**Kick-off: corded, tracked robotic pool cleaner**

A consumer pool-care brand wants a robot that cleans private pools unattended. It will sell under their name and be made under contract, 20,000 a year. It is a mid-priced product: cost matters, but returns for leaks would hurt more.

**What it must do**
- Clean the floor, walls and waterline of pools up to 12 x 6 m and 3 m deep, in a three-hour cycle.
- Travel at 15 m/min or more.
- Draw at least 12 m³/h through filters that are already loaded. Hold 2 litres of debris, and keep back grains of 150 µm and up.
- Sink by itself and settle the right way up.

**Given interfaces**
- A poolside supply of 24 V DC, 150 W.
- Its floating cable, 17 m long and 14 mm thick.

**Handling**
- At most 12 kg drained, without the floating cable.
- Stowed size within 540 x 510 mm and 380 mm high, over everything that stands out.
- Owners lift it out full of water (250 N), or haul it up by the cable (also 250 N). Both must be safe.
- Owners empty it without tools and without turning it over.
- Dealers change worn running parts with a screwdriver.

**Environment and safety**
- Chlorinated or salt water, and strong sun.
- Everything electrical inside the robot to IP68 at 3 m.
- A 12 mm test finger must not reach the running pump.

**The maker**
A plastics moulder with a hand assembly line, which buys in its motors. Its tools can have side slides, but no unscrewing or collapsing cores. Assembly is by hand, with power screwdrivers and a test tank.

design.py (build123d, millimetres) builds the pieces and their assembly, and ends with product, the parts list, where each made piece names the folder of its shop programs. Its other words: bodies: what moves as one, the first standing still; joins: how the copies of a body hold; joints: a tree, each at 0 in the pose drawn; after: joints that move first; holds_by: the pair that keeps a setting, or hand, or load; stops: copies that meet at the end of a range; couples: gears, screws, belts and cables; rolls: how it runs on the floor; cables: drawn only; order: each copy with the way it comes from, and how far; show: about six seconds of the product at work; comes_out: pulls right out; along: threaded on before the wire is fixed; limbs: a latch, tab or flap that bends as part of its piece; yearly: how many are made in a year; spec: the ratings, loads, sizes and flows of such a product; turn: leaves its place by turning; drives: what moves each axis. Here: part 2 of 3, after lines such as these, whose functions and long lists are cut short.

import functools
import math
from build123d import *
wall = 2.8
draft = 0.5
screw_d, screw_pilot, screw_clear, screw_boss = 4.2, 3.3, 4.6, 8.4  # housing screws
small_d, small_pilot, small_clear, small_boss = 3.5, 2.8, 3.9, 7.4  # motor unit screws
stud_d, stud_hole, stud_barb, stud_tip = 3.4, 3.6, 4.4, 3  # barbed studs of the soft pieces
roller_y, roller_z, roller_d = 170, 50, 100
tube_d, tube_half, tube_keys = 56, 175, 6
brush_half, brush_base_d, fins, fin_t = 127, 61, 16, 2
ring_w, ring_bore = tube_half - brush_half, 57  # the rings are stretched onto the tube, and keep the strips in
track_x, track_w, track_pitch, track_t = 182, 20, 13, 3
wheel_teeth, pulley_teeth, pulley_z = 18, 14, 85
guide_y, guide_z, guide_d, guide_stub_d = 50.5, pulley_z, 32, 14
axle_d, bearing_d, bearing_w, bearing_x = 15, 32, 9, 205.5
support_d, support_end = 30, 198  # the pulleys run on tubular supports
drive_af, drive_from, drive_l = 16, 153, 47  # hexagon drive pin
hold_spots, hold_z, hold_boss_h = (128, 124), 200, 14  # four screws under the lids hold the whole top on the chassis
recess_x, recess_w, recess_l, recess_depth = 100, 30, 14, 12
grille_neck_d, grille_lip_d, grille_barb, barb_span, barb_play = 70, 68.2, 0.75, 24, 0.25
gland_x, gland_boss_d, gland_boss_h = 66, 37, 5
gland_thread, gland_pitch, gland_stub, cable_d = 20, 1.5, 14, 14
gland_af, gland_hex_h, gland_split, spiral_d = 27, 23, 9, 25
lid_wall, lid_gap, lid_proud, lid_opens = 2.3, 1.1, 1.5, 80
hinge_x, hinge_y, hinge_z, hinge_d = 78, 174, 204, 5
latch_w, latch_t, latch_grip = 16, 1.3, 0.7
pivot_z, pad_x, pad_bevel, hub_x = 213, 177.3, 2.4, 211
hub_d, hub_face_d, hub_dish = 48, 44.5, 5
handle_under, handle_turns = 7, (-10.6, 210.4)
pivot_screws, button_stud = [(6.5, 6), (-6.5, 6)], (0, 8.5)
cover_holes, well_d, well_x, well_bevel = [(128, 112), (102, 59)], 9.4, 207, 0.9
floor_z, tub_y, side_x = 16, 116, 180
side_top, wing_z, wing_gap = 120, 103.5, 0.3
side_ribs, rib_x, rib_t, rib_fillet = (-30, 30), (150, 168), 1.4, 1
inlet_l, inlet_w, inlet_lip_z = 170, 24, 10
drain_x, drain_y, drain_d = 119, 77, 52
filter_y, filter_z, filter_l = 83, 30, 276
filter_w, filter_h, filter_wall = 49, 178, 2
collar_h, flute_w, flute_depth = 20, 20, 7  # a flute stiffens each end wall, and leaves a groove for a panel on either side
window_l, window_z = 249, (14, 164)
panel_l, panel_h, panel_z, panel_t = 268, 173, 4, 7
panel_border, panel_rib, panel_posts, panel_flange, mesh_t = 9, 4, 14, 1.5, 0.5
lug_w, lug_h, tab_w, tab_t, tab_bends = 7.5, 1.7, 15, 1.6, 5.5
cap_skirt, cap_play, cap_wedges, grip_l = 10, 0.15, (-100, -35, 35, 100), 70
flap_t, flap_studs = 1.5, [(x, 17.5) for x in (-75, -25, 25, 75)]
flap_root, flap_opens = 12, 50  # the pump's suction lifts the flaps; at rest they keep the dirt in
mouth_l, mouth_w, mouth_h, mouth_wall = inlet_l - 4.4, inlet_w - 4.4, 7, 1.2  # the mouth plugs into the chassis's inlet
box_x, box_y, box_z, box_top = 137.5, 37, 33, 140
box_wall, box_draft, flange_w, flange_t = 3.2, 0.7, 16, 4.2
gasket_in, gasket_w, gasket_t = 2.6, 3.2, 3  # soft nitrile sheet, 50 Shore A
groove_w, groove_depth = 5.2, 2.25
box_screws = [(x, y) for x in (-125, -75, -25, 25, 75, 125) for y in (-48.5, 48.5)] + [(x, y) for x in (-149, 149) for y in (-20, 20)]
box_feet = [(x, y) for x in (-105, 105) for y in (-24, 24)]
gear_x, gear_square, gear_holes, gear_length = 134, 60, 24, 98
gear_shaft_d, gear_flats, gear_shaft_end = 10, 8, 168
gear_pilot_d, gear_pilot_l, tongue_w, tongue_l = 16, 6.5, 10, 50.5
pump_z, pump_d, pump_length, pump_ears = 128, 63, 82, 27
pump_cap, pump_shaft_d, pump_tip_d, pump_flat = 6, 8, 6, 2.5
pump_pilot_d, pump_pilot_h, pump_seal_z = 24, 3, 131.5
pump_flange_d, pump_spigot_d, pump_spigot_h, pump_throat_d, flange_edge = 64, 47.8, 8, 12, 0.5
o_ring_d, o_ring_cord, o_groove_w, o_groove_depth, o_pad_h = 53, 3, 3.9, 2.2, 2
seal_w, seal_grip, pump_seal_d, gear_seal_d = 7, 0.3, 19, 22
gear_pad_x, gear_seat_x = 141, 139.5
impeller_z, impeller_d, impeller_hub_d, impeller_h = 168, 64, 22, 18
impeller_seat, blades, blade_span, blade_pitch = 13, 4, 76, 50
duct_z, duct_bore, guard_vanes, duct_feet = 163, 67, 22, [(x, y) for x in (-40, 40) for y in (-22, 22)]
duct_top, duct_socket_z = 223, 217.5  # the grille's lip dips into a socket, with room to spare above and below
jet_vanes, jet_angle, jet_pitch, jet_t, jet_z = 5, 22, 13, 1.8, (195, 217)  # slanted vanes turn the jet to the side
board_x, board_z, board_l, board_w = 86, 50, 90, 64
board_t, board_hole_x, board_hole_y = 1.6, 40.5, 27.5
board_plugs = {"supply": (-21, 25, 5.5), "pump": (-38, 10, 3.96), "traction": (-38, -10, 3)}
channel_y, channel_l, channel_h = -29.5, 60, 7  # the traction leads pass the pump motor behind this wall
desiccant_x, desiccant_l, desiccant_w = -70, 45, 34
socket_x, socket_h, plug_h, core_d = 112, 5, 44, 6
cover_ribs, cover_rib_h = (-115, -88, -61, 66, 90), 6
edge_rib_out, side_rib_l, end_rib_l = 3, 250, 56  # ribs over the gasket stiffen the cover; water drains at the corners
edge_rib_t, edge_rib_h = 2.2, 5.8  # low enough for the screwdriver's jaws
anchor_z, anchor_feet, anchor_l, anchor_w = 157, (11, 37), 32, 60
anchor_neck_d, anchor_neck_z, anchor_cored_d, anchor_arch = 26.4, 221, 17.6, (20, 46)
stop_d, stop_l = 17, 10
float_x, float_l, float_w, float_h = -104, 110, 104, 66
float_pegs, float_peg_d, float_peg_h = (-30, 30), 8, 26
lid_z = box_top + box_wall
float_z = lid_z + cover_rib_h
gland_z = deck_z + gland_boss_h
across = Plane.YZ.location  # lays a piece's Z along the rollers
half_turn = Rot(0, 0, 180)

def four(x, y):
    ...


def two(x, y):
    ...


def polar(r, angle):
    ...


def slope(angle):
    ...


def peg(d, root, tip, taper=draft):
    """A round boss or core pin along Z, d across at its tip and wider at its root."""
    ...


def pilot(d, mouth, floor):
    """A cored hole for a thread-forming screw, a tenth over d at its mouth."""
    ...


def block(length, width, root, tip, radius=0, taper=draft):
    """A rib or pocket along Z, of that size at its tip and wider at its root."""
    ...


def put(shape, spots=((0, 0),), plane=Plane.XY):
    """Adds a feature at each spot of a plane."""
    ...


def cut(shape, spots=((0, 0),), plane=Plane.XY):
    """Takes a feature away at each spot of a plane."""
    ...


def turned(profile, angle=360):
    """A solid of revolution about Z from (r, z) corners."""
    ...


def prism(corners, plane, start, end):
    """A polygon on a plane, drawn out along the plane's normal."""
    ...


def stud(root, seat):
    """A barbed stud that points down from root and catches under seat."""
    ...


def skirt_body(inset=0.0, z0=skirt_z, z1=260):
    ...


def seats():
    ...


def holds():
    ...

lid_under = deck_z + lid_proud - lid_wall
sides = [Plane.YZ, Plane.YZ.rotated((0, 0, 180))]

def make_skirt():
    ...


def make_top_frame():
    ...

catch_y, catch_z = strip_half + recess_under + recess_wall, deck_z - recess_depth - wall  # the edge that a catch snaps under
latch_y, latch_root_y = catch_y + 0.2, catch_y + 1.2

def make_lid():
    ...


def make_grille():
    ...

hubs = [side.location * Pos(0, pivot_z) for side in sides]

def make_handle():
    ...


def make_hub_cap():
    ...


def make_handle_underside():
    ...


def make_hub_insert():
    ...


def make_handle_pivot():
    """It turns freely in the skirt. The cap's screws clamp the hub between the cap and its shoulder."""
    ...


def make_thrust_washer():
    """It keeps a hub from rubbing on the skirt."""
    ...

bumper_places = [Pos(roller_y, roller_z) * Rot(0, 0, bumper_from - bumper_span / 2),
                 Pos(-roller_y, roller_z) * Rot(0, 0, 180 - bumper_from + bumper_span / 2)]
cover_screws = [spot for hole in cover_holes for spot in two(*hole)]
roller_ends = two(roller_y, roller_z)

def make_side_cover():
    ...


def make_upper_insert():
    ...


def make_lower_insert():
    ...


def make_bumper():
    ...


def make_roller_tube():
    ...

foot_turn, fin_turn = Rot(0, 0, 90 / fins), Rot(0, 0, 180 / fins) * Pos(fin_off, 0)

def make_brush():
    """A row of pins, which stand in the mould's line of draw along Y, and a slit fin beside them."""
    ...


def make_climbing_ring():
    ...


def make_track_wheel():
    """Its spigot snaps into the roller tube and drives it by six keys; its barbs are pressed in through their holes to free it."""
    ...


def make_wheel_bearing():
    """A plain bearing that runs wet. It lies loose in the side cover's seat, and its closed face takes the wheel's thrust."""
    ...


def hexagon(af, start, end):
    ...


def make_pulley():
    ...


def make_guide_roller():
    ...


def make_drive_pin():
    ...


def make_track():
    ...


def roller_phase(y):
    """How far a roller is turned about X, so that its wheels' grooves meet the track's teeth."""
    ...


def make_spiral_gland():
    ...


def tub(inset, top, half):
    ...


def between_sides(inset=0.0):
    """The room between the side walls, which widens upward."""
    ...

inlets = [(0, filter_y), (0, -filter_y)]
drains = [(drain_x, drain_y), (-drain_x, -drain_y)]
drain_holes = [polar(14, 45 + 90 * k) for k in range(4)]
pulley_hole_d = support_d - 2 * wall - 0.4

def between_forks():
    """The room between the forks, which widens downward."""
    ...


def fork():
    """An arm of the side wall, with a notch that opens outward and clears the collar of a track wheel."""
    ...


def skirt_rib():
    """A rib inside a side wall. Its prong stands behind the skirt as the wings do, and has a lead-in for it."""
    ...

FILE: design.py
def make_chassis():
    inside, ear = floor_z + wall, cover_holes[0][0] + 7
    with BuildPart() as chassis:
        add(tub(0, wing_z, side_x))
        put(prism([(-ear, wing_z + 1.2), (-tub_y, wing_z + 1.2), (-tub_y, wing_z), (tub_y, wing_z), (tub_y, wing_z + 1.2), (ear, wing_z + 1.2),
                   (ear - 0.3, side_top - 3), (ear - 3, side_top), (3 - ear, side_top), (0.3 - ear, side_top - 3)],
                  Plane.YZ, -side_x, side_x) - between_sides())
        put(skirt_body(wall + wing_gap, wing_z, wing_z + wall))  # the wings over the rollers close the skirt from below
        add([side.location * arm - between_forks() for side in sides for arm in (fork(), fork().mirror(Plane.YZ))])
        cut(tub(wall, wing_z + 4, side_x) & between_sides())
        add([turn * Pos(0, y) * skirt_rib() for turn in (Pos(), half_turn) for y in side_ribs])
        fillet([root for root in chassis.edges(Select.NEW) if root.length > 2 * wall], rib_fillet)
        for spot, z in seats():  # open posts carry the skirt, and the heads of the frame's screws sit in them
            put(peg(14.4, wing_z + 1, z - wall), [spot])
            cut(peg(9.6, wing_z - 1, z), [spot])
        for spot, z in holds():  # closed posts take the skirt's screws
            shoulder = z - wall - hold_boss_h
            put(peg(14.4, wing_z + 1, shoulder) + peg(screw_boss, shoulder - 1, z - wall), [spot])
            cut(peg(9.6, wing_z - 1, shoulder - wall) + pilot(screw_pilot, z - wall + 0.5, shoulder - wall - 0.5), [spot])
        put(peg(16, floor_z + 1, inlet_lip_z, 30))  # the well that the sprue meets
        cut(peg(12.6, inside + 1, inlet_lip_z + wall, 30))
        put(block(inlet_l + 2 * wall, inlet_w + 2 * wall, floor_z + 1, filter_z, 5), inlets)
        put(block(inlet_l + 2 * wall, inlet_w + 2 * wall, floor_z + 1, inlet_lip_z, 5), inlets)
        cut(block(inlet_l, inlet_w, inlet_lip_z - 1, filter_z + 1, 2.5), inlets)
        for x, y in drains:
            cut(peg(stud_hole, floor_z - 1, inside + 1, 0), [(x, y)])
            cut(peg(14, floor_z - 1, inside + 1, 0), [(x + a, y + b) for a, b in drain_holes])
        foot_a, foot_b = basket_half(0)
        end, near, far, guide_top = foot_a + 1.9, filter_y - foot_b - 1.9, filter_y + foot_b + 1.1, 78
        for a, b in four(1, 1):  # guides of the cartridges
            put(block(1.6, tub_y - 2.2 - near, inside - 1, guide_top), [(a * end, b * (tub_y - 2.2 + near) / 2 - b * 0.4)])
            put(block(10, 1.6, inside - 1, guide_top), [(a * (end - 5.2), b * near)])
            put(block(1.6, tub_y - 2.9 - far, inside + 4, guide_top), [(a * (end - 9), b * (tub_y - 2.9 + far) / 2)])
        put(peg(screw_boss + 4.6, inside - 1, inside + 3), box_feet)  # collars locate the motor unit
        cut(peg(screw_boss + 0.4, inside + 4, inside, 5) + peg(screw_clear, floor_z - 1, inside + 1, 0), box_feet)
        tip = well_x - wall
        gussets = [Rot(0, 0, angle) * block(18, 1.6, side_x - 1, tip - 2) & peg(screw_boss - 1, side_x - 1, tip - 1, 10) for angle in (45, -45)]
        for side in sides:
            put(peg(screw_boss, side_x - 1, tip) + gussets, cover_screws, side)  # the rollers hang on these through the side covers
            cut(pilot(screw_pilot, well_x - wall + 0.5, side_x + 0.5), cover_screws, side)
            put(peg(support_d, side_x - 1, support_end - 0.6) + peg(support_d - 1.2, support_end - 0.6, support_end, 45), [(0, pulley_z)], side)
            cut(peg(pulley_hole_d, support_end + 1, side_x - 6), [(0, pulley_z)], side)
            r, end = guide_stub_d / 2, track_x + track_w + 0.8
            put(turned([(0, side_x - 1), (r + (end - side_x + 1) * slope(draft), side_x - 1), (r, end), (r - 0.4, end), (r - 0.4, end + 2.4),
                        (r - 1, end + 3), (0, end + 3)]), two(guide_y, guide_z), side)
            cut(peg(guide_stub_d - 2 * wall - 0.2, end + 4, side_x), two(guide_y, guide_z), side)
    return chassis.part


def make_drain_flap():
    with BuildPart() as flap:
        put(peg(drain_d - 4, 0, flap_t, 0))
        put(stud(0.5, -wall - 0.1))
    return flap.part


def make_float():
    with BuildPart() as foam:
        put(block(float_l, float_w, 0, float_h, 0, 0))
        cut(peg(float_peg_d - 1, -1, float_h + 1, 0), [(x, 0) for x in float_pegs])
    return foam.part


collar_z = filter_h - collar_h
basket_lean = slope(draft)


def basket_half(z, inset=0.0):
    """Half the length and the width of a basket, which widens up to its collar."""
    return tuple(size / 2 - inset - (collar_z - z) * basket_lean for size in (filter_l, filter_w))


def basket_plan(inset):
    """The outline of a basket at its collar, with a flute in each end."""
    a, b = basket_half(collar_z, inset)
    back, flank = a - flute_depth, flute_w / 2 + inset
    end = [(a, -b), (a, -flank), (back, -flank), (back, flank), (a, flank), (a, b)]
    return end + [(-x, -y) for x, y in end]


def basket_body(*levels):
    """A solid through outlines of the basket; each level is a height and an inset."""
    return Solid.make_loft([Wire.make_polygon([(x, y, z) for x, y in basket_plan(inset)]) for z, inset in levels], ruled=True)


def basket_room(inset, floor, top):
    """The inside of a basket, which widens upward."""
    return basket_body(*((z, inset + (collar_z - z) * basket_lean) for z in (floor, top)))


def cartridge_mouth():
    return block(mouth_l - 0.2, mouth_w - 0.2, -mouth_h - 1, 4, 1.2)


def cartridge_window():
    return Plane.XZ.location * Pos(0, sum(window_z) / 2) * block(window_l, window_z[1] - window_z[0], -filter_w, filter_w, 4, 0)


flute_x = filter_l / 2 - flute_depth


def make_cartridge():
    lug = prism([(flute_x - 1, collar_z), (flute_x + lug_h, collar_z), (flute_x + lug_h, collar_z + 0.8), (flute_x - 0.2, collar_z + 6),
                 (flute_x - 1, collar_z + 6)], Plane.XZ, -lug_w / 2, lug_w / 2) & block(filter_l, lug_w - 0.2, collar_z, collar_z + 7)
    with BuildPart() as cartridge:
        put(basket_body((0, collar_z * basket_lean), (collar_z, 0), (filter_h, collar_h * basket_lean)))
        cut(basket_room(filter_wall, filter_wall, filter_h + 1))
        cut(cartridge_window())
        add([lug, half_turn * lug])  # the cap's tabs snap over these
        put(block(2, 8, filter_wall - 1, panel_z), four(mouth_l / 2 + 25, basket_half(0, filter_wall + 3.4)[1]))  # the panels stand on these
        put(block(mouth_l + 2 * mouth_wall, mouth_w + 2 * mouth_wall, 0.5, -mouth_h, 2.4, 6))
        cut(cartridge_mouth())
        cut(peg(stud_hole, -1, 4, 0), flap_studs)
    return cartridge.part


tab_x, tab_tip = flute_x + 2 * cap_play, collar_z - 6


def tab_slot():
    """The slot in a tab of the cap, whose floor catches under the basket's lug."""
    return Pos(flute_x + 4, 0) * block(8, lug_w + 0.6, filter_h + filter_wall + 1, collar_z - 0.3)


def make_cartridge_cap():
    """Its skirt ties the basket's long sides together. A finger under each tab frees it, and the basket is tipped out."""
    top, low, knee = filter_h + filter_wall, filter_h - cap_skirt, tab_tip + 2.5
    length, width = (size - 2 * collar_h * basket_lean + 2 * cap_play for size in (filter_l, filter_w))
    back = lambda z: tab_x - (z - collar_z) * basket_lean
    tab = [(flute_x - 2, top), (flute_x - 2, filter_h), (back(filter_h), filter_h), (back(knee), knee), (tab_x + 2.5, tab_tip),
           (tab_x + 2.5 + tab_t, tab_tip), (tab_x + 2.5 + tab_t, tab_tip + 0.6), (back(knee) + tab_t, knee + 0.7), (back(top) + tab_t, top)]
    tab = (prism(tab, Plane.XZ, -tab_w, tab_w) & block(filter_l + 9, tab_w - 0.5, tab_tip, top)) - tab_slot()
    seat = basket_half(filter_h, filter_wall + panel_t + mesh_t + 0.1)[1]
    wedge = prism([(-seat, top - 1), (0.1 - seat, low + 5), (4 - seat, low), (seat - 4, low), (seat - 0.1, low + 5), (seat, top - 1)], Plane.YZ, -2, 2)
    with BuildPart() as cap:
        put(block(length + 2 * filter_wall, width + 2 * filter_wall, low, top, filter_wall))
        cut(block(length, width, low - 1, filter_h))
        cut(block(2 * flute_depth, flute_w - 0.4, top + 1, low - 1), two(flute_x + flute_depth - 0.1, 0))
        add([tab, half_turn * tab])
        put(wedge & block(1.4, filter_w, top, low), [(x, 0) for x in cap_wedges])  # they keep the panels on their frames
        put(block(2 * flute_x - 10, 1.6, top - 1, top + 8, 0.6, 1))
        put(block(grip_l, 2, top - 1, lid_under - filter_z - 0.6, 0.8, 1))  # grip, on which the shut lid holds it down
    return cap.part


def make_filter_panel():
    """Deep ribs carry the mesh against 5 kPa. The border is flat, and seals on the basket's window frame."""
    a, b, lean = panel_l / 2 - panel_border, panel_h / 2 - panel_border, panel_t * slope(1)
    diagonal = Vector(0.75 * a, panel_h / 2 - panel_rib / 2)
    rib = lambda length: block(length, panel_rib - 2 * lean, 0, panel_t, 0, 1)
    with BuildPart() as panel:
        put(block(panel_l - 2 * lean, panel_h - 2 * lean, 0, panel_t, 2, 1))
        cut(block(panel_l - 2 * panel_rib, panel_h - 2 * panel_rib, panel_t + 1, panel_flange, 1, 1) + block(2 * a, 2 * b, -1, panel_t, 2, 0))
        for way in (1, -1):
            brace = Rot(0, 0, way * math.degrees(math.atan2(diagonal.Y, diagonal.X))) * rib(2 * diagonal.length - 1.5)
            put(brace - block(2 * panel_posts, panel_h, -1, panel_t + 1, 0, 0))
        put(rib(panel_l - panel_rib))
        put(Rot(0, 0, 90) * rib(panel_h - panel_rib), two(panel_posts, 0))
    return panel.part


def make_filter_mesh():
    with BuildPart() as mesh:
        with BuildSketch():
            RectangleRounded(panel_l - 2, panel_h - 2, 3)
        extrude(amount=mesh_t)
    return mesh.part


def make_inlet_flap():
    with BuildPart() as flap:
        put(block(mouth_l + 8, 32.4, 0, flap_t, 3, 0), [(0, 3.6)])
        put(stud(0.5, -filter_wall - 0.3), flap_studs)
    return flap.part


def box_block(grow, root, tip, taper=0):
    """The rounded plan of the motor box, grown all round; that is its size at the root."""
    less = abs(tip - root) * slope(taper)
    return block(2 * (box_x + grow - less), 2 * (box_y + grow - less), root, tip, 6 + grow - less, taper)


gear_screws = [(y, pulley_z + z) for y, z in four(gear_holes, gear_holes)]
board_posts = [(board_x + x, y) for x, y in four(board_hole_x, board_hole_y)]
left_side = sides[1]


def sealing_screw_hole():
    return peg(10, gear_pad_x + 1, gear_seat_x) + peg(4.3, gear_pad_x, box_x - 2)


def make_motor_box():
    floor = box_z + box_wall
    with BuildPart() as box:
        add(box_block(box_wall, box_top, box_z, box_draft))
        put(box_block(flange_w, box_top, box_top - flange_t, 1))
        cut(box_block(0, box_top + 0.01, floor, box_draft))
        put(peg(small_boss, box_top - 1, box_top - 13), box_screws)
        cut(pilot(small_pilot, box_top + 1, box_top - 14), box_screws)
        corners = [(box_y + 0.8, floor + 4), (box_y + 4, floor + 4), (box_y + 8.6, box_top - 1), (box_y + 1.5, box_top - 1)]
        rib = prism(corners, Plane.YZ, -3, 3) & block(1.4, 100, box_top, floor)
        put(Compound([rib, half_turn * rib]), [(x, 0) for x, y in box_screws if y > box_y])  # ribs against the water's pressure
        groove_in, groove_floor = gasket_in - (groove_w - gasket_w) / 2, box_top - groove_depth
        cut(box_block(groove_in + groove_w, box_top + 1, groove_floor) - box_block(groove_in, box_top + 1, groove_floor))
        put(peg(screw_boss, box_z + 1, floor_z + wall), box_feet)
        cut(pilot(screw_pilot, floor_z + 2, box_z + 0.5), box_feet)
        put(peg(6.4, floor - 1, board_z), board_posts)
        pocket = block(desiccant_l - 1.6, desiccant_w - 1.6, floor + 9, floor - 2, 3.2)  # the desiccant is wedged in here
        put(block(desiccant_l + 2.4, desiccant_w + 2.4, floor - 1, floor + 8, 5.2) - pocket, [(desiccant_x, 0)])
        cut(pilot(2.3, board_z + 1, floor + 1), board_posts)
        put(peg(gear_seal_d + 2 * box_wall, box_x + 1, gear_pad_x + seal_w), [(0, pulley_z)], left_side)
        cut(sealing_screw_hole(), gear_screws, left_side)
        cut(seal_seat(), [(0, pulley_z)], left_side)
        put(block(channel_l, 1.6, floor - 1, floor + channel_h), [(0, channel_y)])
    return box.part


def make_motor_plate():
    """A wedge that sets the gearmotor square to its shaft on the leaning end wall. Its tongue lets it into the box one way up only."""
    half = gear_square / 2
    face = lambda y: box_x - (box_top - pulley_z - y) * slope(box_draft)
    with BuildPart() as plate:
        put(block(gear_square - 0.3, gear_square - 0.3, gear_x, box_x, 5, 2))
        put(block(tongue_w, tongue_l - half + 2, gear_x, box_x, 0, 2), [(0, (tongue_l + half) / 2 - 1)])
        add(prism([(-half, gear_x), (tongue_l + 1, gear_x), (tongue_l + 1, face(tongue_l + 1)), (-half, face(-half))], Plane.YZ, -half, half),
            mode=Mode.INTERSECT)
        cut(peg(4.3, box_x, gear_x), four(gear_holes, gear_holes))
        cut(peg(gear_pilot_d + 0.4, box_x, gear_x))
    return plate.part


def seal_seat():
    """One core pin forms the seat of the traction seal and the bore that centres the gearmotor's pilot."""
    bore, r, floor = gear_pilot_d / 2 + 0.05, gear_seal_d / 2, gear_pad_x
    return turned([(0, floor - 6), (bore, floor - 6), (bore, floor), (r, floor), (r, floor + seal_w - 0.8), (r + 0.65, floor + seal_w + 0.1),
                   (0, floor + seal_w + 0.1)])


def make_box_gasket():
    with BuildPart() as gasket:
        add(box_block(gasket_in + gasket_w, 0, gasket_t))
        cut(box_block(gasket_in, -1, gasket_t + 1))
    return gasket.part


def o_ring_groove():
    r = o_ring_d / 2
    return turned([(r, box_top - 1), (r + o_groove_w, box_top - 1), (r + o_groove_w, box_top + o_groove_depth), (r, box_top + o_groove_depth)])


anchor_screws = [(gland_x + x, y) for x, y in four(*anchor_feet)]


def make_box_cover():
    with BuildPart() as cover:
        add(box_block(flange_w, box_top, lid_z, 1))
        put(box_block(-0.3, box_top + 1, box_top - 3, 2) - box_block(-2.5, box_top + 1, box_top - 4))  # spigot
        put(peg(small_boss + 0.4, box_top + 1, pump_z), four(pump_ears, pump_ears))
        cut(pilot(small_pilot, pump_z - 1, box_top + 0.5), four(pump_ears, pump_ears))
        put(peg(o_ring_d + 2 * o_groove_w + 1, lid_z - 1, lid_z + o_pad_h, 30))
        cut(peg(pump_spigot_d + 0.2, lid_z + o_pad_h + 1, box_top - 0.01) + o_ring_groove())
        put(peg(screw_boss, lid_z - 1, anchor_z), anchor_screws)
        cut(pilot(screw_pilot, anchor_z + 1, lid_z), anchor_screws)
        put(peg(small_boss, lid_z - 1, duct_z), duct_feet)
        cut(pilot(small_pilot, duct_z + 1, lid_z), duct_feet)
        vane = Pos(duct_bore / 2 + 3.5, 0) * block(5, 1.8, lid_z - 1, duct_z - 0.5)
        add([Rot(0, 0, 360 * k / guard_vanes) * vane for k in range(guard_vanes)])  # they keep fingers from the impeller
        put(block(2, 2 * box_y, lid_z - 1, float_z, 0, 1), [(x, 0) for x in cover_ribs])
        put(block(side_rib_l, edge_rib_t, lid_z - 1, lid_z + edge_rib_h, 0, 1), [(0, way * (box_y + edge_rib_out)) for way in (1, -1)])
        put(block(edge_rib_t, end_rib_l, lid_z - 1, lid_z + edge_rib_h, 0, 1), two(box_x + edge_rib_out, 0))
        put(peg(float_peg_d, lid_z - 1, float_z + float_peg_h) - peg(float_peg_d - 4.4, float_z + float_peg_h + 1, lid_z + 1),
            [(float_x + x, 0) for x in float_pegs])
        cut(peg(gland_thread + 0.3, box_top - 1, lid_z + 1, 0), [(socket_x, 0)])
        cut(peg(small_clear, box_top - 1, lid_z + 1, 0), box_screws)
    return cover.part


pilot_bore, seal_bore = pump_pilot_d + 0.1, pump_seal_d + 0.06  # with room for the anodising


def make_pump_flange():
    """The pump motor's face lies on it with heat paste, and its spigot stands in the pumped water. It holds the seal in line with the motor's pilot."""
    r, spigot, bore, seat, throat = (d / 2 for d in (pump_flange_d, pump_spigot_d, pilot_bore, seal_bore, pump_throat_d))
    top, floor, c = box_top + pump_spigot_h, pump_seal_z + seal_w, flange_edge
    with BuildPart() as flange:
        put(turned([(bore + c, pump_z), (r - c, pump_z), (r, pump_z + c), (r, box_top), (spigot, box_top), (spigot, top - c), (spigot - c, top),
                    (throat, top), (throat, floor), (seat, floor), (seat, pump_seal_z + c), (seat + c, pump_seal_z), (bore, pump_seal_z),
                    (bore, pump_z + c)]))
    return flange.part


def anchor_body(inset, foot, top):
    """The tapering tower of the cable anchor, between two heights."""
    def section(z):
        part = (z - anchor_z) / (anchor_neck_z - anchor_z)
        length, width = (size + (anchor_neck_d + 1 - size) * part - 2 * inset for size in (anchor_l, anchor_w))
        face = Face.make_rect(length, width, Plane.XY.offset(z))
        return face.fillet_2d(9 - inset, face.vertices()).outer_wire()
    return Solid.make_loft([section(foot), section(top)], ruled=True)


def anchor_opening():
    wide, high = anchor_arch
    return prism([(-wide, anchor_z - 1), (wide, anchor_z - 1), (wide / 4, anchor_z + high), (-wide / 4, anchor_z + high)],
                 Plane.YZ, -anchor_l, anchor_l)


def make_cable_anchor(bore=gland_thread):
    """The gland screws into its neck and clamps the top frame's strip onto it. The cable's core leaves by an arch."""
    with BuildPart() as anchor:
        put(anchor_body(0, anchor_z, anchor_neck_z))
        put(block(anchor_l, 2 * anchor_feet[1] + 11, anchor_z, anchor_z + box_wall, 4, 1))
        put(peg(anchor_neck_d, anchor_neck_z - 1, gland_z - wall, 1))
        cut(anchor_body(wall, anchor_z - 1, anchor_neck_z - wall) + anchor_opening())
        cut(peg(bore, anchor_neck_z - wall - 1, gland_z, 1 if bore < gland_thread else 0))
        cut(peg(screw_clear, anchor_z - 1, anchor_z + box_wall + 1, 0), four(*anchor_feet))
    return anchor.part

def blade(thickness, under=None, reach=(impeller_hub_d / 2 - 1.2, impeller_d / 2), span=blade_span):
    """One left-handed blade, which lifts the water as it turns anticlockwise. With under, all that lies below its middle."""
    rise = -blade_pitch / 360
    sections = []
    for k in range(7):
        angle = span * (k / 6 - 0.5)
        z = impeller_h / 2 + rise * angle
        low, high = (z - thickness / 2, z + thickness / 2) if under is None else (under, z)
        sections.append(Rot(0, 0, angle) * Wire.make_polygon([(reach[0], 0, low), (reach[1], 0, low), (reach[1], 0, high), (reach[0], 0, high)]))
    return Solid.make_loft(sections)


def under_blades():
    return Compound([Rot(0, 0, 360 * k / blades) * blade(0, -2, (impeller_hub_d / 2 - 1.6, impeller_d / 2 + 25), blade_span + 4)
                     for k in range(blades)])


def make_impeller():
    r, between = impeller_hub_d / 2, Rot(0, 0, 180 / blades)
    with BuildPart() as impeller:
        put(between * peg(impeller_hub_d, 0, impeller_h, 1.5))
        cut(under_blades() - between * peg(impeller_hub_d - 1.1, impeller_h, -1, 1.5))  # under the blades the hub leans the other way
        add([Rot(0, 0, 360 * k / blades) * blade(2.2) for k in range(blades)])
        cut(turned([(5.4, -1), (r - 2.4, -1), (r - 2.6, impeller_seat), (5.6, impeller_seat)]))
        cut(peg(impeller_hub_d - 4.8, impeller_h + 1, impeller_seat + wall))
        cut(peg(pump_tip_d + 0.1, -1, impeller_seat) - Pos(pump_flat + 2.2, 0) * block(4, 8, impeller_seat + 1, -1))
        cut(peg(3.3, impeller_seat - 1, impeller_h))
    return impeller.part


jet_low, jet_high = (z - duct_z for z in jet_z)
jet_run, jet_wide = (jet_high - jet_low) * slope(jet_angle), jet_t / math.cos(math.radians(jet_angle))
jet_feet = [(k - (jet_vanes - 1) / 2) * jet_pitch + (jet_run + jet_wide) / 2 for k in range(jet_vanes)]


def under_vanes():
    """All that lies under the duct's vanes, and under the slopes from the top of each to the foot of the next."""
    ridges = [corner for x in jet_feet[::-1] for corner in ((x - 0.1, jet_low + 0.1), (x - jet_run - jet_wide + 0.1, jet_high - 0.1))]
    return prism([(-duct_bore, -2), (duct_bore, -2), (duct_bore, jet_low + 0.1), *ridges, (jet_feet[0] - jet_pitch - 0.1, jet_low + 0.1),
                  (-duct_bore, jet_low + 0.1)], Plane.XZ, -duct_bore, duct_bore)


def make_duct():
    r, top, step, socket = duct_bore / 2, duct_top - duct_z, duct_socket_z - duct_z, grille_lip_d / 2 + 0.6
    lower = turned([(0, -1), (r + 3.2, -1), (r + 3.2, 0), (r + 1, 2.6), (r + 0.2, 7), (r - 0.3, top), (0, top)])
    upper = turned([(0, jet_low - 1), (r + 0.1, jet_low - 1), (r + 0.4, step), (socket, step), (socket + 0.05, top - 0.8),
                    (socket + 0.7, top), (socket + 0.7, top + 1), (0, top + 1)])
    with BuildPart() as duct:
        put(turned([(0, 0), (r + 5.4, 0), (r + 5.4, wall), (r + 3.8, 5), (r + 3.5, 8), (r + 3, top), (0, top)]))
        for x, y in duct_feet:
            put(Rot(0, 0, math.degrees(math.atan2(y, x))) * Pos(math.hypot(x, y) - 1.5, 0) * block(13, 11, 0, wall, 3, 0))
        cut((lower & under_vanes()) + (upper - under_vanes()))
        for x in jet_feet:
            vane = [(x, jet_low), (x - jet_run, jet_high), (x - jet_run - jet_wide, jet_high), (x - jet_wide, jet_low)]
            put(prism(vane, Plane.XZ, -duct_bore, duct_bore) & peg(duct_bore + 3, 0, top, 0))
        cut(peg(small_clear, -1, 4, 0), duct_feet)
    return duct.part


def make_board():
    with BuildPart() as board:
        with BuildSketch():
            Rectangle(board_l, board_w)
            with Locations(*four(board_hole_x, board_hole_y)):
                Circle(1.6, mode=Mode.SUBTRACT)
        extrude(amount=board_t)
    return board.part


def make_gearmotor():
    rear, nose = gear_x - gear_length, gear_x + gear_pilot_l
    with BuildPart() as case:
        put(block(gear_square, gear_square, gear_x - 11, gear_x, 5, 0))
        put(turned([(0, rear), (10, rear), (10, rear + 4), (26, rear + 4), (26, gear_x - 36), (28, gear_x - 36), (28, gear_x - 10),
                    (0, gear_x - 10)]))
        put(turned([(0, gear_x - 1), (gear_pilot_d / 2, gear_x - 1), (gear_pilot_d / 2, nose - 0.6), (gear_pilot_d / 2 - 0.6, nose), (0, nose)]))
        cut(turned([(0, nose + 1), (gear_shaft_d / 2 + 0.03, nose + 1), (gear_shaft_d / 2 + 0.03, gear_x - 14), (20.5, gear_x - 14),
                    (20.5, gear_x - 24), (0, gear_x - 24)]))
        cut(peg(4, gear_x + 1, gear_x - 12, 0), four(gear_holes, gear_holes))
    return case.part


def make_gear_shaft():
    with BuildPart() as shaft:
        put(turned([(0, gear_x - 23.9), (20, gear_x - 23.9), (20, gear_x - 14.1), (gear_shaft_d / 2, gear_x - 14.1),
                    (gear_shaft_d / 2, gear_shaft_end - 0.6), (gear_shaft_d / 2 - 0.6, gear_shaft_end), (0, gear_shaft_end)]))
        cut(block(4, 12, gear_shaft_end + 1, drive_from - 0.5, 0, 0), two(gear_flats / 2 + 2, 0))
    return shaft.part


def make_pump_motor():
    r = pump_d / 2
    with BuildPart() as stator:
        put(turned([(0, -pump_length - 6), (11, -pump_length - 6), (11, -pump_length), (r - 2, -pump_length), (r, 2 - pump_length), (r, -pump_cap),
                    (r + 1.5, -pump_cap), (r + 1.5, 0), (pump_pilot_d / 2, 0), (pump_pilot_d / 2, pump_pilot_h), (0, pump_pilot_h)]))
        for k in range(2):
            put(Rot(0, 0, 45 + 90 * k) * block(2 * math.hypot(pump_ears, pump_ears) + 9, 9, -pump_cap, 0, 4.4, 0))
        cut(peg(small_clear, 1, -pump_cap - 1, 0), four(pump_ears, pump_ears))
        bore = pump_shaft_d / 2 + 0.03
        cut(turned([(0, 4), (bore, 4), (bore, -8), (20.6, -8), (20.6, 4 - pump_length), (bore, 4 - pump_length), (bore, -pump_length - 4),
                    (0, -pump_length - 4)]))
    return stator.part


def make_pump_shaft():
    shoulder = impeller_z - pump_z
    end = shoulder + impeller_seat - 0.1
    with BuildPart() as shaft:
        r = pump_shaft_d / 2
        commutator = [(0, -pump_length - 3.9), (r, -pump_length - 3.9), (r, -76), (10, -76), (10, -64)]
        armature = [(17, -62), (17, -56), (20, -56), (20, -18), (17, -18), (17, -12), (6, -11), (6, -8.1), (r, -8.1)]
        put(turned([*commutator, *armature, (r, shoulder), (pump_tip_d / 2, shoulder), (pump_tip_d / 2, end - 0.4), (pump_tip_d / 2 - 0.4, end),
                    (0, end)]))
        cut(block(4, 8, end + 1, shoulder, 0, 0), [(pump_flat + 2, 0)])
        cut(peg(3, end + 1, end - 10, 0))
    return shaft.part


def make_lip_seal(shaft, outside):
    r = (outside + seal_grip) / 2  # its rubber jacket is so much larger than the bore
    with BuildPart() as seal:
        put(turned([(shaft / 2 + 1, 0), (r, 0), (r, seal_w), (shaft / 2 + 1, seal_w), (shaft / 2 - 0.25, 5),
                    (shaft / 2 + 0.8, 3.5), (shaft / 2 - 0.25, 2)]))
    return seal.part


def make_o_ring():
    with BuildPart() as ring:
        Torus((o_ring_d + o_ring_cord) / 2, o_ring_cord / 2)
    return ring.part


def make_cable_stop():
    with BuildPart() as sleeve:
        put(peg(stop_d, 0, stop_l, 0))
        cut(peg(cable_d, -1, stop_l + 1, 0))
    return sleeve.part


def make_lock_nut():
    with BuildPart() as nut:
        put(hexagon(gland_af - 1, 0, 6))
        cut(peg(gland_thread, -1, 7, 0))
    return nut.part


def make_socket():
    with BuildPart() as socket:
        put(hexagon(gland_af, 0, socket_h))
        put(peg(gland_thread, -13, socket_h + 12, 0))
        cut(peg(14, socket_h + 13, socket_h + 2, 0) - Pos(7, 0) * block(3, 2, 0, 20, 0, 0))
    return socket.part


def make_plug():
    with BuildPart() as plug:
        put(turned([(10, 0), (13, 0), (13, 20), (10, 22), (9, plug_h), (0, plug_h), (0, 12.2), (10, 12.2)]))
    return plug.part


def make_desiccant():
    with BuildPart() as bag:
        put(block(desiccant_l, desiccant_w, 0, 10, 4, 0))
    return bag.part


def make_screw(d, length, head_d, head_h, point):
    """A pan head screw with a cross recess."""
    with BuildPart() as screw:
        put(turned([(0, -length), (0.1 * d if point > 1 else 0.39 * d, -length), (d / 2, point - length), (d / 2, 0), (head_d / 2, 0),
                    (head_d / 2, 0.55 * head_h), (0.32 * head_d, head_h), (0, head_h)]))
        for angle in (0, 90):
            cut(Rot(0, 0, angle) * prism([(-0.5 * d, head_h + 0.1), (0.5 * d, head_h + 0.1), (0.12 * d, 0.3 * head_h), (-0.12 * d, 0.3 * head_h)],
                                         Plane.XZ, -0.1 * d, 0.1 * d))
    return screw.part


if __name__ == "__main__":
    both = [across, half_turn * across]  # the side with the cable, then the driven side
    driven = both[1]
    ends = [Pos(), half_turn]
    flipped = Rot(180, 0, 0)
    rollers = [across * Pos(y, roller_z) * Rot(0, 0, roller_phase(y)) for y in (-roller_y, roller_y)]
    roller_sides = [roller * end for roller in rollers for end in (Pos(), flipped)]
    cartridges = [end * Pos(0, filter_y, filter_z) for end in ends]
    on_frame = Pos(0, -basket_half(panel_z, filter_wall)[1], panel_z) * Rot(90 + draft, 0, 0) * Pos(0, panel_h / 2, -panel_t)
    panels = [place * end * on_frame for place in cartridges for end in ends]
    axles = [side * Pos(*spot, bearing_x) for side in both for spot in roller_ends]
    axles = [axles[k] for k in (1, 2, 0, 3)]
    lid, cover, upper, lower, bumper = make_lid(), make_side_cover(), make_upper_insert(), make_lower_insert(), make_bumper()
    track, wheel, pulley, guide = make_track(), make_track_wheel(), make_pulley(), make_guide_roller()
    tube, brush, ring = make_roller_tube(), make_brush(), make_climbing_ring()
    cartridge, panel, mesh, flap = make_cartridge(), make_filter_panel(), make_filter_mesh(), make_inlet_flap()
    cap, button, pivot, washer = make_hub_cap(), make_hub_insert(), make_handle_pivot(), make_thrust_washer()
    drain, bearing, cartridge_cap = make_drain_flap(), make_wheel_bearing(), make_cartridge_cap()
    long_screw, short_screw = make_screw(screw_d, 19, 8, 3.5, 3.4), make_screw(screw_d, 16, 8, 3.5, 3.4)
    box_screw, board_screw = make_screw(small_d, 16, 6.6, 2.9, 2.8), make_screw(2.9, 9.5, 5.5, 2.4, 2.3)
    sealing_screw = make_screw(4, 12, 8, 3.1, 0.5)
    impeller_top = impeller_z + impeller_seat + wall
    assembly = Compound(children=[
        make_chassis(),  # Chassis-1
        make_skirt(),  # Skirt-1
        make_top_frame(),  # Top frame-1
        *[end * lid for end in ends],  # Lid
        make_grille(),  # Grille-1
        Pos(gland_x, 0, gland_z) * make_spiral_gland(),  # Spiral gland-1
        Pos(gland_x, 0, gland_z - gland_stub - stop_l) * make_cable_stop(),  # Cable stop-1
        Pos(gland_x, 0) * make_cable_anchor(),  # Cable anchor-1
        make_handle(),  # Handle-1
        make_handle_underside(),  # Handle underside-1
        *[hub * cap for hub in hubs],  # Hub cap
        *[hub * button for hub in hubs],  # Hub insert
        *[hub * pivot for hub in hubs],  # Handle pivot
        *[hub * Pos(0, 0, pad_x) * washer for hub in hubs],  # Thrust washer
        *[side * cover for side in both],  # Side cover
        *[side * upper for side in both],  # Upper insert
        *[side * lower for side in both],  # Lower insert
        *[side * place * bumper for side in both for place in bumper_places],  # Bumper
        *[side * track for side in both],  # Track
        *[side * Pos(0, pulley_z) * Rot(0, 0, 90) * pulley for side in both],  # Pulley
        *[side * Pos(*spot) * guide for side in both for spot in two(guide_y, guide_z)],  # Guide roller
        driven * Pos(0, pulley_z, drive_from) * Rot(0, 0, 90) * make_drive_pin(),  # Drive pin-1
        *[roller * tube for roller in rollers],  # Roller tube
        *[roller * Rot(0, 0, 360 * k / fins) * foot_turn.inverse() * brush for roller in rollers for k in range(fins)],  # Brush
        *[place * Pos(0, 0, tube_half - ring_w) * ring for place in roller_sides],  # Climbing ring
        *[place * wheel for place in roller_sides],  # Track wheel
        *[axle * bearing for axle in axles],  # Wheel bearing
        *[place * cartridge for place in cartridges],  # Cartridge
        *[place * cartridge_cap for place in cartridges],  # Cartridge cap
        *[place * Pos(0, 0, -mesh_t) * mesh for place in panels],  # Filter mesh
        *[place * panel for place in panels],  # Filter panel
        *[place * Pos(0, 0, filter_wall + 0.2) * flap for place in cartridges],  # Inlet flap
        *[Pos(*spot, floor_z) * flipped * drain for spot in drains],  # Drain flap
        Pos(float_x, 0, float_z) * make_float(),  # Float-1
        make_motor_box(),  # Motor box-1
        Pos(0, 0, box_top - (groove_depth + gasket_t) / 2) * make_box_gasket(),  # Box gasket-1
        make_box_cover(),  # Box cover-1
        driven * Pos(0, pulley_z) * make_motor_plate(),  # Motor plate-1
        driven * Pos(0, pulley_z) * make_gearmotor(),  # Traction gearmotor-1
        driven * Pos(0, pulley_z) * make_gear_shaft(),  # Traction shaft-1
        driven * Pos(0, pulley_z, gear_pad_x) * make_lip_seal(gear_shaft_d, gear_seal_d),  # Traction seal-1
        Pos(0, 0, pump_z) * make_pump_motor(),  # Pump motor-1
        Pos(0, 0, pump_z) * make_pump_shaft(),  # Pump shaft-1
        make_pump_flange(),  # Pump flange-1
        Pos(0, 0, box_top + o_groove_depth / 2) * make_o_ring(),  # Flange ring-1
        Pos(0, 0, pump_seal_z) * make_lip_seal(pump_shaft_d, pump_seal_d),  # Pump seal-1
        Pos(0, 0, impeller_z) * make_impeller(),  # Impeller-1
        Pos(0, 0, duct_z) * make_duct(),  # Duct-1
        Pos(board_x, 0, board_z) * make_board(),  # Control board-1
        Pos(socket_x, 0, lid_z) * make_socket(),  # Socket-1
        Pos(socket_x, 0, box_top - 6) * make_lock_nut(),  # Lock nut-1
        Pos(socket_x, 0, lid_z + socket_h) * make_plug(),  # Plug-1
        Pos(desiccant_x, 0, box_z + box_wall) * make_desiccant(),  # Desiccant-1
        *[Pos(*spot, z - wall) * flipped * short_screw for spot, z in seats()],  # Frame screw
        *[Pos(*spot, z) * short_screw for spot, z in holds()],  # Skirt screw
        *[side * Pos(*spot, well_x) * long_screw for side in both for spot in cover_screws],  # Cover screw
        *[Pos(*spot, floor_z) * flipped * short_screw for spot in box_feet],  # Foot screw
        *[Pos(*spot, anchor_z + box_wall) * short_screw for spot in anchor_screws],  # Anchor screw
        *[Pos(*spot, lid_z) * box_screw for spot in box_screws],  # Box screw
        *[Pos(*spot, pump_z - pump_cap) * flipped * box_screw for spot in four(pump_ears, pump_ears)],  # Pump screw
        *[Pos(*spot, duct_z + wall) * box_screw for spot in duct_feet],  # Duct screw
        *[hub * Pos(*spot, hub_x - hub_dish) * box_screw for hub in hubs for spot in pivot_screws],  # Pivot screw
        *[Pos(*spot, board_z + board_t) * board_screw for spot in board_posts],  # Board screw
        *[driven * Pos(*spot, gear_seat_x) * sealing_screw for spot in gear_screws],  # Sealing screw
        Pos(0, 0, impeller_top) * make_screw(3, 8, 5.6, 2.4, 0.4),  # Impeller screw-1
    ])


def copies(name, *numbers):
    """Names of copies: those numbered, or the first so many."""
    return [f"{name}-{k}" for k in (numbers if len(numbers) > 1 else range(1, numbers[0] + 1))]


def step(names, way, travel, **more):
    return {"put": [names] if isinstance(names, str) else names, "from": way, "travel": travel, **more}


def made(name, material, finish):
    return {name: {"folder": name.lower().replace(" ", "_"), "material": material, "finish": finish}}


def thread(male, d, pitch, start, end, x=0, y=0):
    return {"male": male, "d": d, "pitch": pitch, "from": [x, y, start], "to": [x, y, end]}


def lead(colour, *points, d=2.2):
    return {"d": d, "finish": f"{colour} plastic", "through": [["body", list(point), list(way)] for point, way in points]}


def plug_pin(name, pole):
    x, y, pitch = board_plugs[name]
    return (board_x + x + pole * pitch / 2, y, board_z + board_t + 11)


def supply_lead(pole):
    """From the socket through one turn of slack to the board."""
    turn = [((socket_x - 10 + x, y, 108 - angle / 20 + 1.2 * pole), (-y, x, -3)) for angle in range(90, 451, 60) for x, y in [polar(24, angle)]]
    return [((socket_x + 2 * pole, 0, lid_z - 13), down), *turn, (plug_pin("supply", pole), down)]


def pump_lead(pole):
    """From the board through one upright turn of slack to the pump motor."""
    turn = [((50 + angle / 30 + 1.2 * pole, y - 5, 99 + z), (1.5, -z, y)) for angle in range(0, 361, 90) for y, z in [polar(23, angle)]]
    return [(plug_pin("pump", pole), up), *turn, ((50, 4 + 1.2 * pole, 114), (-1, -0.5, 0)), ((pump_d / 2, 0, 102 - 2 * pole), minus_x)]


def traction_lead(pole):
    """From the board along the channel in the floor to the gearmotor."""
    y, z = channel_y - 3.4, box_z + box_wall + 2.6 + 1.2 * pole
    return [(plug_pin("traction", pole), up), ((40, -19, 73 + 1.2 * pole), (-1, -1, 0)), ((32 - 1.2 * pole, -29, 56), down), ((18, y, z), minus_x),
            ((-16, y, z), minus_x), ((-29 + 1.2 * pole, -30, 56), up), ((-29 + 1.2 * pole, -24, 80), up),
            ((gear_length - gear_x - 4, -21, 92 + 2 * pole), minus_x)]


blue, grey, pale = "#2b569b plastic", "#959aa3 plastic", "#aeb3bb plastic"
black, white = "#1e1e20 plastic", "#e8e6df plastic"
up, down, plus_x, minus_x = [0, 0, 1], [0, 0, -1], [1, 0, 0], [-1, 0, 0]
outward = [plus_x, minus_x]
stainless = {"material": "stainless steel 316", "finish": "stainless steel"}
gearmotor = "brushed DC gear motor 24 V 30 W, 50:1, 74 rpm, 60 mm flange, 16 mm pilot, with thermal protector"
pump_motor = "brushed DC motor 24 V 80 W, 2800 rpm, 63 mm can, 8 mm shaft, with thermal protector"
roller_names, end_names = ["front roller", "rear roller"], ["rear", "front"]
guide_joints = [(f"guide {2 * k + i + 1}", way * (track_x + track_w / 2), way * y) for k, way in enumerate((1, -1))
                for i, y in enumerate((guide_y, -guide_y))]
latches = [(f"{end_names[k]} latch {i + 1}", k, x) for k in range(2) for i, x in enumerate((recess_x, -recess_x))]
tabs = [(f"{end_names[k]} tab {i + 1}", k, way) for k in range(2) for i, way in enumerate((1, -1))]
strips = [copies("Brush", *range(k * fins + 1, (k + 1) * fins + 1)) for k in range(2)]
cartridge_out, cap_off = 240, 200
taken_out = [{f"{end} lid": lid_opens, f"{end} cartridge": cartridge_out, **{name: tab_bends for name, number, _ in tabs if number == k}}
             for k, end in enumerate(end_names)]
slack_loop = [((gland_x, 0, gland_z - gland_stub - stop_l), down), ((gland_x, 0, 195), down), ((gland_x + 20, 0, 175), plus_x),
              ((gland_x + 40, -20, 175), (0, -1, 0)), ((socket_x - 4, -40, 195), up), ((socket_x - 2, -20, 214), (0.1, 1, 0)),
              ((socket_x, 0, lid_z + socket_h + plug_h), down)]

product = {
    "name": "Corded tracked robotic pool cleaner",
    "yearly": 20000,
    "pieces": {
        **made("Chassis", "ABS", "#34373c plastic"),
        **made("Skirt", "ASA", grey),
        **made("Top frame", "ASA", blue),
        **made("Lid", "ASA", pale),
        **made("Grille", "ASA", blue),
        **made("Handle", "ASA", blue),
        **made("Handle underside", "ASA", blue),
        **made("Hub cap", "ASA", blue),
        **made("Hub insert", "TPU", black),
        **made("Handle pivot", "acetal (POM)", white),
        **made("Thrust washer", "PET", white),
        **made("Side cover", "ASA", blue),
        **made("Upper insert", "TPE", black),
        **made("Lower insert", "TPE", black),
        **made("Bumper", "TPE", black),
        **made("Track", "TPU", "#9b9fa7 rubber"),
        **made("Pulley", "acetal (POM)", white),
        **made("Guide roller", "acetal (POM)", white),
        **made("Track wheel", "acetal (POM)", "#85898f plastic"),
        **made("Wheel bearing", "HDPE", white),
        **made("Drive pin", "stainless steel 316", "stainless steel"),
        **made("Roller tube", "PVC", "grey plastic"),
        **made("Brush", "TPE", "#8c9199 rubber"),
        **made("Climbing ring", "foam", "#a09ca7 foam"),  # open-cell PVA, which soaks full
        **made("Cartridge", "PP", white),
        **made("Cartridge cap", "PP", white),
        **made("Filter panel", "PP-GF30", "#3a3d42 plastic"),
        **made("Filter mesh", "fabric", "white fabric"),  # woven polyester of 100 micrometres
        **made("Inlet flap", "rubber EPDM", "black rubber"),
        **made("Drain flap", "silicone", "black rubber"),
        **made("Float", "foam", "white foam"),  # closed-cell EPP
        **made("Motor box", "PP-GF30", black),
        **made("Box cover", "PP-GF30", black),
        **made("Motor plate", "PP-GF30", black),
        **made("Cable anchor", "PP-GF30", black),
        **made("Pump flange", "aluminium 6061-T6", "#4a4844 anodised aluminium"),
        **made("Box gasket", "rubber NBR", "black rubber"),
        **made("Impeller", "PP-GF30", black),
        **made("Duct", "ABS", "#1d3562 plastic"),
        **made("Control board", "FR4", "green"),
        # Each motor is steel, copper and ferrite, on ball bearings of its own
        "Traction gearmotor": {"bought": gearmotor, "material": "steel", "finish": "zinc steel", "grams": 1100,
                               "threads": [thread(False, 4, 0.7, gear_x, gear_x - 11, *spot) for spot in four(gear_holes, gear_holes)]},
        "Traction shaft": {"bought": gearmotor, **stainless, "grams": 120},
        "Pump motor": {"bought": pump_motor, "material": "steel", "finish": "blackened steel", "grams": 900},
        "Pump shaft": {"bought": pump_motor, **stainless, "grams": 400,
                       "threads": [thread(False, 3, 0.5, impeller_z - pump_z + impeller_seat - 0.1, impeller_z - pump_z + impeller_seat - 10)]},
        "Traction seal": {"bought": "twin-lip shaft seal 10 x 22 x 7, NBR, stainless spring", "material": "rubber NBR", "finish": "black rubber",
                          "grams": 4},
        "Pump seal": {"bought": "twin-lip shaft seal 8 x 19 x 7, NBR, stainless spring", "material": "rubber NBR", "finish": "black rubber",
                      "grams": 3},
        "Flange ring": {"bought": f"ORING {o_ring_d}x{o_ring_cord}", "material": "rubber EPDM"},
        "Spiral gland": {"bought": "nylon cable gland M20 x 1.5 with spiral strain relief, for cables of 10 to 14 mm", "material": "PA6",
                         "finish": black, "grams": 28, "threads": [thread(True, gland_thread, gland_pitch, 0, -gland_stub)]},
        "Cable stop": {"bought": "stainless crimp sleeve 14 x 17 x 10, crimped on the cable", **stainless, "grams": 6},
        "Lock nut": {"bought": "nylon lock nut M20 x 1.5", "material": "PA6", "finish": black, "grams": 2,
                     "threads": [thread(False, gland_thread, gland_pitch, 0, 6)]},
        "Socket": {"bought": "keyed two-pole panel socket M20 with seal and leads, IP68, 24 V 10 A", "material": "PA6", "finish": black, "grams": 22,
                   "threads": [thread(True, gland_thread, gland_pitch, 0, -13), thread(True, gland_thread, gland_pitch, socket_h, socket_h + 12)]},
        # The plug is wired on once the cable has been drawn through gland, top frame and anchor.
        "Plug": {"bought": "keyed two-pole cable plug with screw collar and screw terminals, IP68, 24 V 10 A", "material": "PA6",
                 "finish": black, "grams": 25, "threads": [thread(False, gland_thread, gland_pitch, 0, 12)]},
        "Desiccant": {"bought": "silica gel sachet 10 g", "material": "fabric", "finish": "#c9a878 paint", "grams": 10},
        "Frame screw": {"bought": "TAPPING 4.2x16", **stainless},
        "Skirt screw": {"bought": "TAPPING 4.2x16", **stainless},
        "Cover screw": {"bought": "TAPPING 4.2x19", **stainless},
        "Foot screw": {"bought": "TAPPING 4.2x16", **stainless},
        "Anchor screw": {"bought": "TAPPING 4.2x16", **stainless},
        "Box screw": {"bought": "TAPPING 3.5x16", **stainless},
        "Pump screw": {"bought": "TAPPING 3.5x16", **stainless},
        "Duct screw": {"bought": "TAPPING 3.5x16", **stainless},
        "Pivot screw": {"bought": "TAPPING 3.5x16", **stainless},
        "Board screw": {"bought": "TAPPING 2.9x9.5", **stainless},
        "Impeller screw": {"bought": "pan head screw M3 x 8, A4, with a nylon locking patch", **stainless, "grams": 0.7,
                           "threads": [thread(True, 3, 0.5, 0, -8)]},
        "Sealing screw": {"bought": "pan head sealing screw M4 x 12, A4, with an O-ring under its head and a nylon locking patch", **stainless,
                          "grams": 2.2, "threads": [thread(True, 4, 0.7, 0, -12)]},
    },
    "bodies": {
        "body": ["Chassis-1"],
        "drive pulley": ["Traction shaft-1", "Drive pin-1", "Pulley-2"],
        "idler pulley": ["Pulley-1"],
        **{name: [f"Roller tube-{k + 1}", *strips[k],
                  *(copy for piece in ("Climbing ring", "Track wheel") for copy in copies(piece, 2 * k + 1, 2 * k + 2))]
                  for k, name in enumerate(roller_names)},
        **{name: [f"Guide roller-{k + 1}"] for k, (name, _, _) in enumerate(guide_joints)},
        "impeller": ["Pump shaft-1", "Impeller-1", "Impeller screw-1"],
        "handle": ["Handle-1", "Handle underside-1", *copies("Hub cap", 2), *copies("Hub insert", 2), *copies("Handle pivot", 2),
                   *copies("Pivot screw", 4)],
        **{f"{end} lid": [f"Lid-{k + 1}"] for k, end in enumerate(end_names)},
        **{f"{end} cartridge": [f"Cartridge-{k + 1}", f"Inlet flap-{k + 1}"] for k, end in enumerate(end_names)},
        **{f"{end} cap": [f"Cartridge cap-{k + 1}"] for k, end in enumerate(end_names)},
        **{f"panel {k}": [f"Filter panel-{k}", f"Filter mesh-{k}"] for k in range(1, 5)},
    },
    "joins": [  # the handle is hot-plate welded round its seam and across its bulkheads, and stays full of air
        ["Handle underside-1", "Handle-1", "weld"], ["Grille-1", "Top frame-1", "snap"], ["Traction seal-1", "Motor box-1", "press"],
        ["Pump seal-1", "Pump flange-1", "press"], ["Desiccant-1", "Motor box-1", "press"], ["Float-1", "Box cover-1", "press"],
        *([f"{piece}-{k}", f"{holder}-{k}", "snap"] for k in (1, 2) for piece, holder in (
            ("Hub insert", "Hub cap"), ("Upper insert", "Side cover"), ("Lower insert", "Side cover"), ("Inlet flap", "Cartridge"))),
        *([f"Drain flap-{k}", "Chassis-1", "snap"] for k in (1, 2)),
        *([f"{piece}-{k}", f"{holder}-{(k + 1) // 2}", how] for k in range(1, 5) for piece, holder, how in (
            ("Bumper", "Side cover", "snap"), ("Climbing ring", "Roller tube", "press"), ("Track wheel", "Roller tube", "snap"))),
        *([f"Filter mesh-{k}", f"Filter panel-{k}", "overmould"] for k in range(1, 5)),
    ],
    "joints": [
        {"name": "traction", "type": "hinge", "on": "body", "moves": "drive pulley", "at": [-track_x - track_w / 2, 0, pulley_z], "axis": plus_x},
        {"name": "idler", "type": "hinge", "on": "body", "moves": "idler pulley", "at": [track_x + track_w / 2, 0, pulley_z], "axis": plus_x},
        *({"name": name, "type": "hinge", "on": "body", "moves": name, "at": [0, y, roller_z], "axis": plus_x}
          for name, y in zip(roller_names, (-roller_y, roller_y))),
        *({"name": name, "type": "hinge", "on": "body", "moves": name, "at": [x, y, guide_z], "axis": plus_x} for name, x, y in guide_joints),
        # The pump turns one way only, anticlockwise from above
        {"name": "pump", "type": "hinge", "on": "body", "moves": "impeller", "at": [0, 0, impeller_z], "axis": up},
        # The handle swings freely: in air it falls to a stop, in water it floats upright, clear of both rollers.
        {"name": "handle", "type": "hinge", "on": "body", "moves": "handle", "at": [0, 0, pivot_z], "axis": plus_x, "range": list(handle_turns),
         "holds_by": "posed"},
        # The catches needn't be pressed first: a pull on the lid bends them aside by their ramps
        *({"name": f"{end} lid", "type": "hinge", "on": "body", "moves": f"{end} lid", "at": [0, way * hinge_y, hinge_z], "axis": [-way, 0, 0],
           "range": [0, lid_opens],
           "after": {name: 5 for name, lid_number, _ in latches if lid_number == k}, "holds_by": [f"Lid-{k + 1}", "Top frame-1"]}
           for k, (end, way) in enumerate(zip(end_names, (1, -1)))),
        *({"name": f"{end} cartridge", "type": "slide", "on": "body", "moves": f"{end} cartridge", "at": [0, way * filter_y, filter_z], "axis": up,
           "range": [0, cartridge_out], "comes_out": True, "holds_by": "hand", "after": {f"{end} lid": lid_opens}}
          for end, way in zip(end_names, (1, -1))),
        *({"name": f"{end} cap", "type": "slide", "on": f"{end} cartridge", "moves": f"{end} cap",
           "at": [0, (1 - 2 * k) * filter_y, filter_z + filter_h], "axis": up, "range": [0, cap_off], "comes_out": True,
           "holds_by": [f"Cartridge cap-{k + 1}", f"Cartridge-{k + 1}"], "after": taken_out[k]}
          for k, end in enumerate(end_names)),
        *({"name": f"panel {2 * k + i + 1}", "type": "slide", "on": f"{end} cartridge", "moves": f"panel {2 * k + i + 1}",
           "at": [0, (1 - 2 * k) * (filter_y + side * basket_half(panel_z, filter_wall + panel_t / 2)[1]), filter_z + panel_z], "axis": up,
           "range": [0, filter_h], "comes_out": True, "holds_by": "hand", "after": {**taken_out[k], f"{end} cap": cap_off}}
          for k, end in enumerate(end_names) for i, side in enumerate((-1, 1))),
    ],
    "limbs": [{"name": name, "of": f"Lid-{k + 1}",
               "box": [[x - latch_w / 2 - 1, catch_y - 2, catch_z - 5], [x + latch_w / 2 + 1, latch_root_y + 3, lid_under - 0.5]],
               "at": [(1 - 2 * k) * x, (1 - 2 * k) * (latch_root_y + latch_t / 2), lid_under - 0.5], "axis": outward[k], "range": [0, 5]}
              for name, k, x in latches]
    + [{"name": f"{end} flap", "of": f"Inlet flap-{k + 1}", "box": [[-mouth_l, -mouth_w, -1], [mouth_l, flap_root, flap_t + 1]],
        "at": [0, (1 - 2 * k) * (filter_y + flap_root), filter_z + filter_wall + flap_t], "axis": outward[1 - k], "range": [0, flap_opens]}
       for k, end in enumerate(end_names)]
    + [{"name": name, "of": f"Cartridge cap-{k + 1}",
        "box": [[way * (flute_x + 3) - 3, -tab_w / 2 - 0.5, tab_tip - 1], [way * (flute_x + 3) + 3, tab_w / 2 + 0.5, filter_h - 0.2]],
        "at": [(1 - 2 * k) * way * (tab_x + tab_t / 2), (1 - 2 * k) * filter_y, filter_z + filter_h],
        "axis": [0, (2 * k - 1) * way, 0], "range": [0, tab_bends]}
       for name, k, way in tabs],
    "stops": [{"joint": f"{end} lid", "at": at, "between": [f"Lid-{k + 1}", "Top frame-1"]} for k, end in enumerate(end_names)
              for at in (0, lid_opens)]
    + [{"joint": f"{end} cartridge", "at": 0, "between": [f"Cartridge-{k + 1}", "Chassis-1"]} for k, end in enumerate(end_names)]
    + [{"joint": f"{end} cap", "at": 0, "between": [f"Cartridge cap-{k + 1}", f"Cartridge-{k + 1}"]} for k, end in enumerate(end_names)]
    + [{"joint": f"panel {k}", "at": 0, "between": [f"Filter panel-{k}", f"Cartridge-{(k + 1) // 2}"]} for k in range(1, 5)]
    + [{"joint": "handle", "at": at, "between": [copy, "Side cover-1"]} for at, copy in zip(handle_turns, ("Handle underside-1", "Handle-1"))],
    "couples": [
        {"follows": "front roller", "drive": "traction", "between": ["Track wheel-2", "Pulley-2"], "belt": "Track-2"},
        {"follows": "rear roller", "drive": "traction", "between": ["Track wheel-4", "Pulley-2"], "belt": "Track-2"},
        {"follows": "idler", "drive": "front roller", "between": ["Pulley-1", "Track wheel-1"], "belt": "Track-1"},
        *({"follows": f"guide {k}", "drive": drive, "between": [f"Guide roller-{k}", wheel], "belt": f"Track-{(k + 1) // 2}", "crossed": True}
          for k, drive, wheel in ((1, "rear roller", "Track wheel-3"), (2, "front roller", "Track wheel-1"), (3, "traction", "Pulley-2"),
                                  (4, "traction", "Pulley-2"))),
    ],
    # One drive turns both tracks, and the slanted jet changes the lane: it pushes 2 N sideways, so that wherever the rollers slip
    # (at the waterline, against a wall or step) the robot drifts about 0.1 m/s along the wall, and it comes back on a new line.
    "rolls": {"along": [0, 1, 0], "wheels": [["front roller", "Climbing ring-1"], ["rear roller", "Climbing ring-3"]], "driven_by": "front roller"},
    # 74 rpm at the pulley give 58 rpm at the rollers and 18 m/min. The impeller lifts about 18 m3/h for 56 W with clean filters,
    # and 14 m3/h for 72 W with full ones. Its jet of 9 N and its suction press the robot, which weighs 4.6 N under water, onto a wall.
    "drives": [
        {"joint": "traction", "by": ["Traction gearmotor-1", "Traction shaft-1"], "rated": 2.9, "peak": 6, "speed": 444},
        {"joint": "pump", "by": ["Pump motor-1", "Pump shaft-1"], "rated": 0.25, "peak": 0.6, "speed": 16800},
    ],

    # Rails: 24 V DC, 6.25 A from the poolside supply (230 V, 150 W, IP54; left out), through 17 m of floating cable, plug and socket to J1;
    #   5 V, 30 mA from U2 for the controller U1; 3.3 V, 1 mA from U4 for the accelerometer U3.
    # Pump motor, 4 A: fuse F1, pulsed by Q1, its current read on shunt R1, which tells full filters and running dry; leads from J2.
    # Traction gearmotor, 0.9 A when the rollers slip, 1.7 A rated: fuse F2, pulsed by Q4, reversed by relays K1 and K2 while Q4 is off;
    #   its current is read on shunt R2, where 1.4 A for half a second tell a jam, such as a stone in a track; leads from J3.
    # U1 ramps the motors up one after the other, and holds the sum from the supply under 6.2 A. The peaks are reached at low speed and
    #   part duty: 9.6 A in the pump take 4.8 A from the supply, 3.5 A in the gearmotor 2.1 A.
    # U3 gives the pitch, and the bump at an obstacle; U1 reverses on a bump, after a timed climb, or after 45 s without either.
    # Suppressors D4 and D5 clamp the surges of the cable and of the relays' contacts.
    # There is no brake or encoder. The button on the supply cuts the 24 V, and with it both drives.
    # The floating jacket ends at the cable stop; the core goes on in a slack loop, so that no pull reaches the plug.
    # The supply and pump leads are 230 long or more, and are plugged in with the cover lying beside the box.
    "cables": [
        {"d": cable_d, "finish": "#1f7fd0 rubber",
         "through": [["body", [gland_x, 0, z], up] for z in (gland_z - gland_stub - stop_l, gland_z, 372)]},
        lead("black", *slack_loop, d=core_d),
        *(lead(colour, *way(pole)) for pole, colour in ((-1, "red"), (1, "black")) for way in (supply_lead, pump_lead, traction_lead)),
    ],
    "order": [
        {"put": ["Chassis-1"]},
        step(copies("Drain flap", 2), down, 15),
        {"group": "motor unit", "steps": [
            {"put": ["Motor box-1"]},
            step("Traction seal-1", minus_x, 12),
            step("Desiccant-1", up, 115),
            {"group": "traction", "steps": [{"put": ["Traction gearmotor-1", "Traction shaft-1"]}, step("Motor plate-1", minus_x, 40)]},
            {"put": ["@traction"], "path": [[36, 0, 0], [0, 0, 100]]},
            step(copies("Sealing screw", 4), minus_x, 20),
            step("Control board-1", up, 100),
            step(copies("Board screw", 4), up, 100),
            step("Box gasket-1", up, 10),
            {"group": "pump", "steps": [
                {"put": ["Box cover-1"]},
                step("Flange ring-1", down, 20),
                {"group": "flange", "steps": [{"put": ["Pump flange-1"]}, step("Pump seal-1", down, 20)]},
                step("@flange", down, 30),
                step(["Pump motor-1", "Pump shaft-1"], down, 60),
                step(copies("Pump screw", 4), down, 90),
                step("Socket-1", up, 25),
                step("Lock nut-1", down, 20)]},
            step("@pump", up, 110),
            step(copies("Box screw", len(box_screws)), up, 25),
            step("Impeller-1", up, 25),
            step("Impeller screw-1", up, 20),
            step("Duct-1", up, 30),
            step(copies("Duct screw", 4), up, 70),
            step("Cable anchor-1", up, 70),
            step(copies("Anchor screw", 4), up, 80)]},
        step("@motor unit", up, 180),
        step(copies("Foot screw", 4), down, 25),
        step("Skirt-1", up, 130),
        step(copies("Skirt screw", 4), up, 40),
        {"group": "handle", "steps": [{"put": ["Handle-1"]}, step("Handle underside-1", down, 30)]},
        step("@handle", up, 140),
        step(copies("Thrust washer", 2), up, 60),
        *(item for k, way in zip((1, 2), outward) for item in (
            {"put": [f"Handle pivot-{k}"], "path": [[-55 * way[0], 0, 0], [0, 0, 70]]},
            step(f"Hub cap-{k}", way, 25),
            step(copies("Pivot screw", 2 * k - 1, 2 * k), way, 25),
            step(f"Hub insert-{k}", way, 15))),
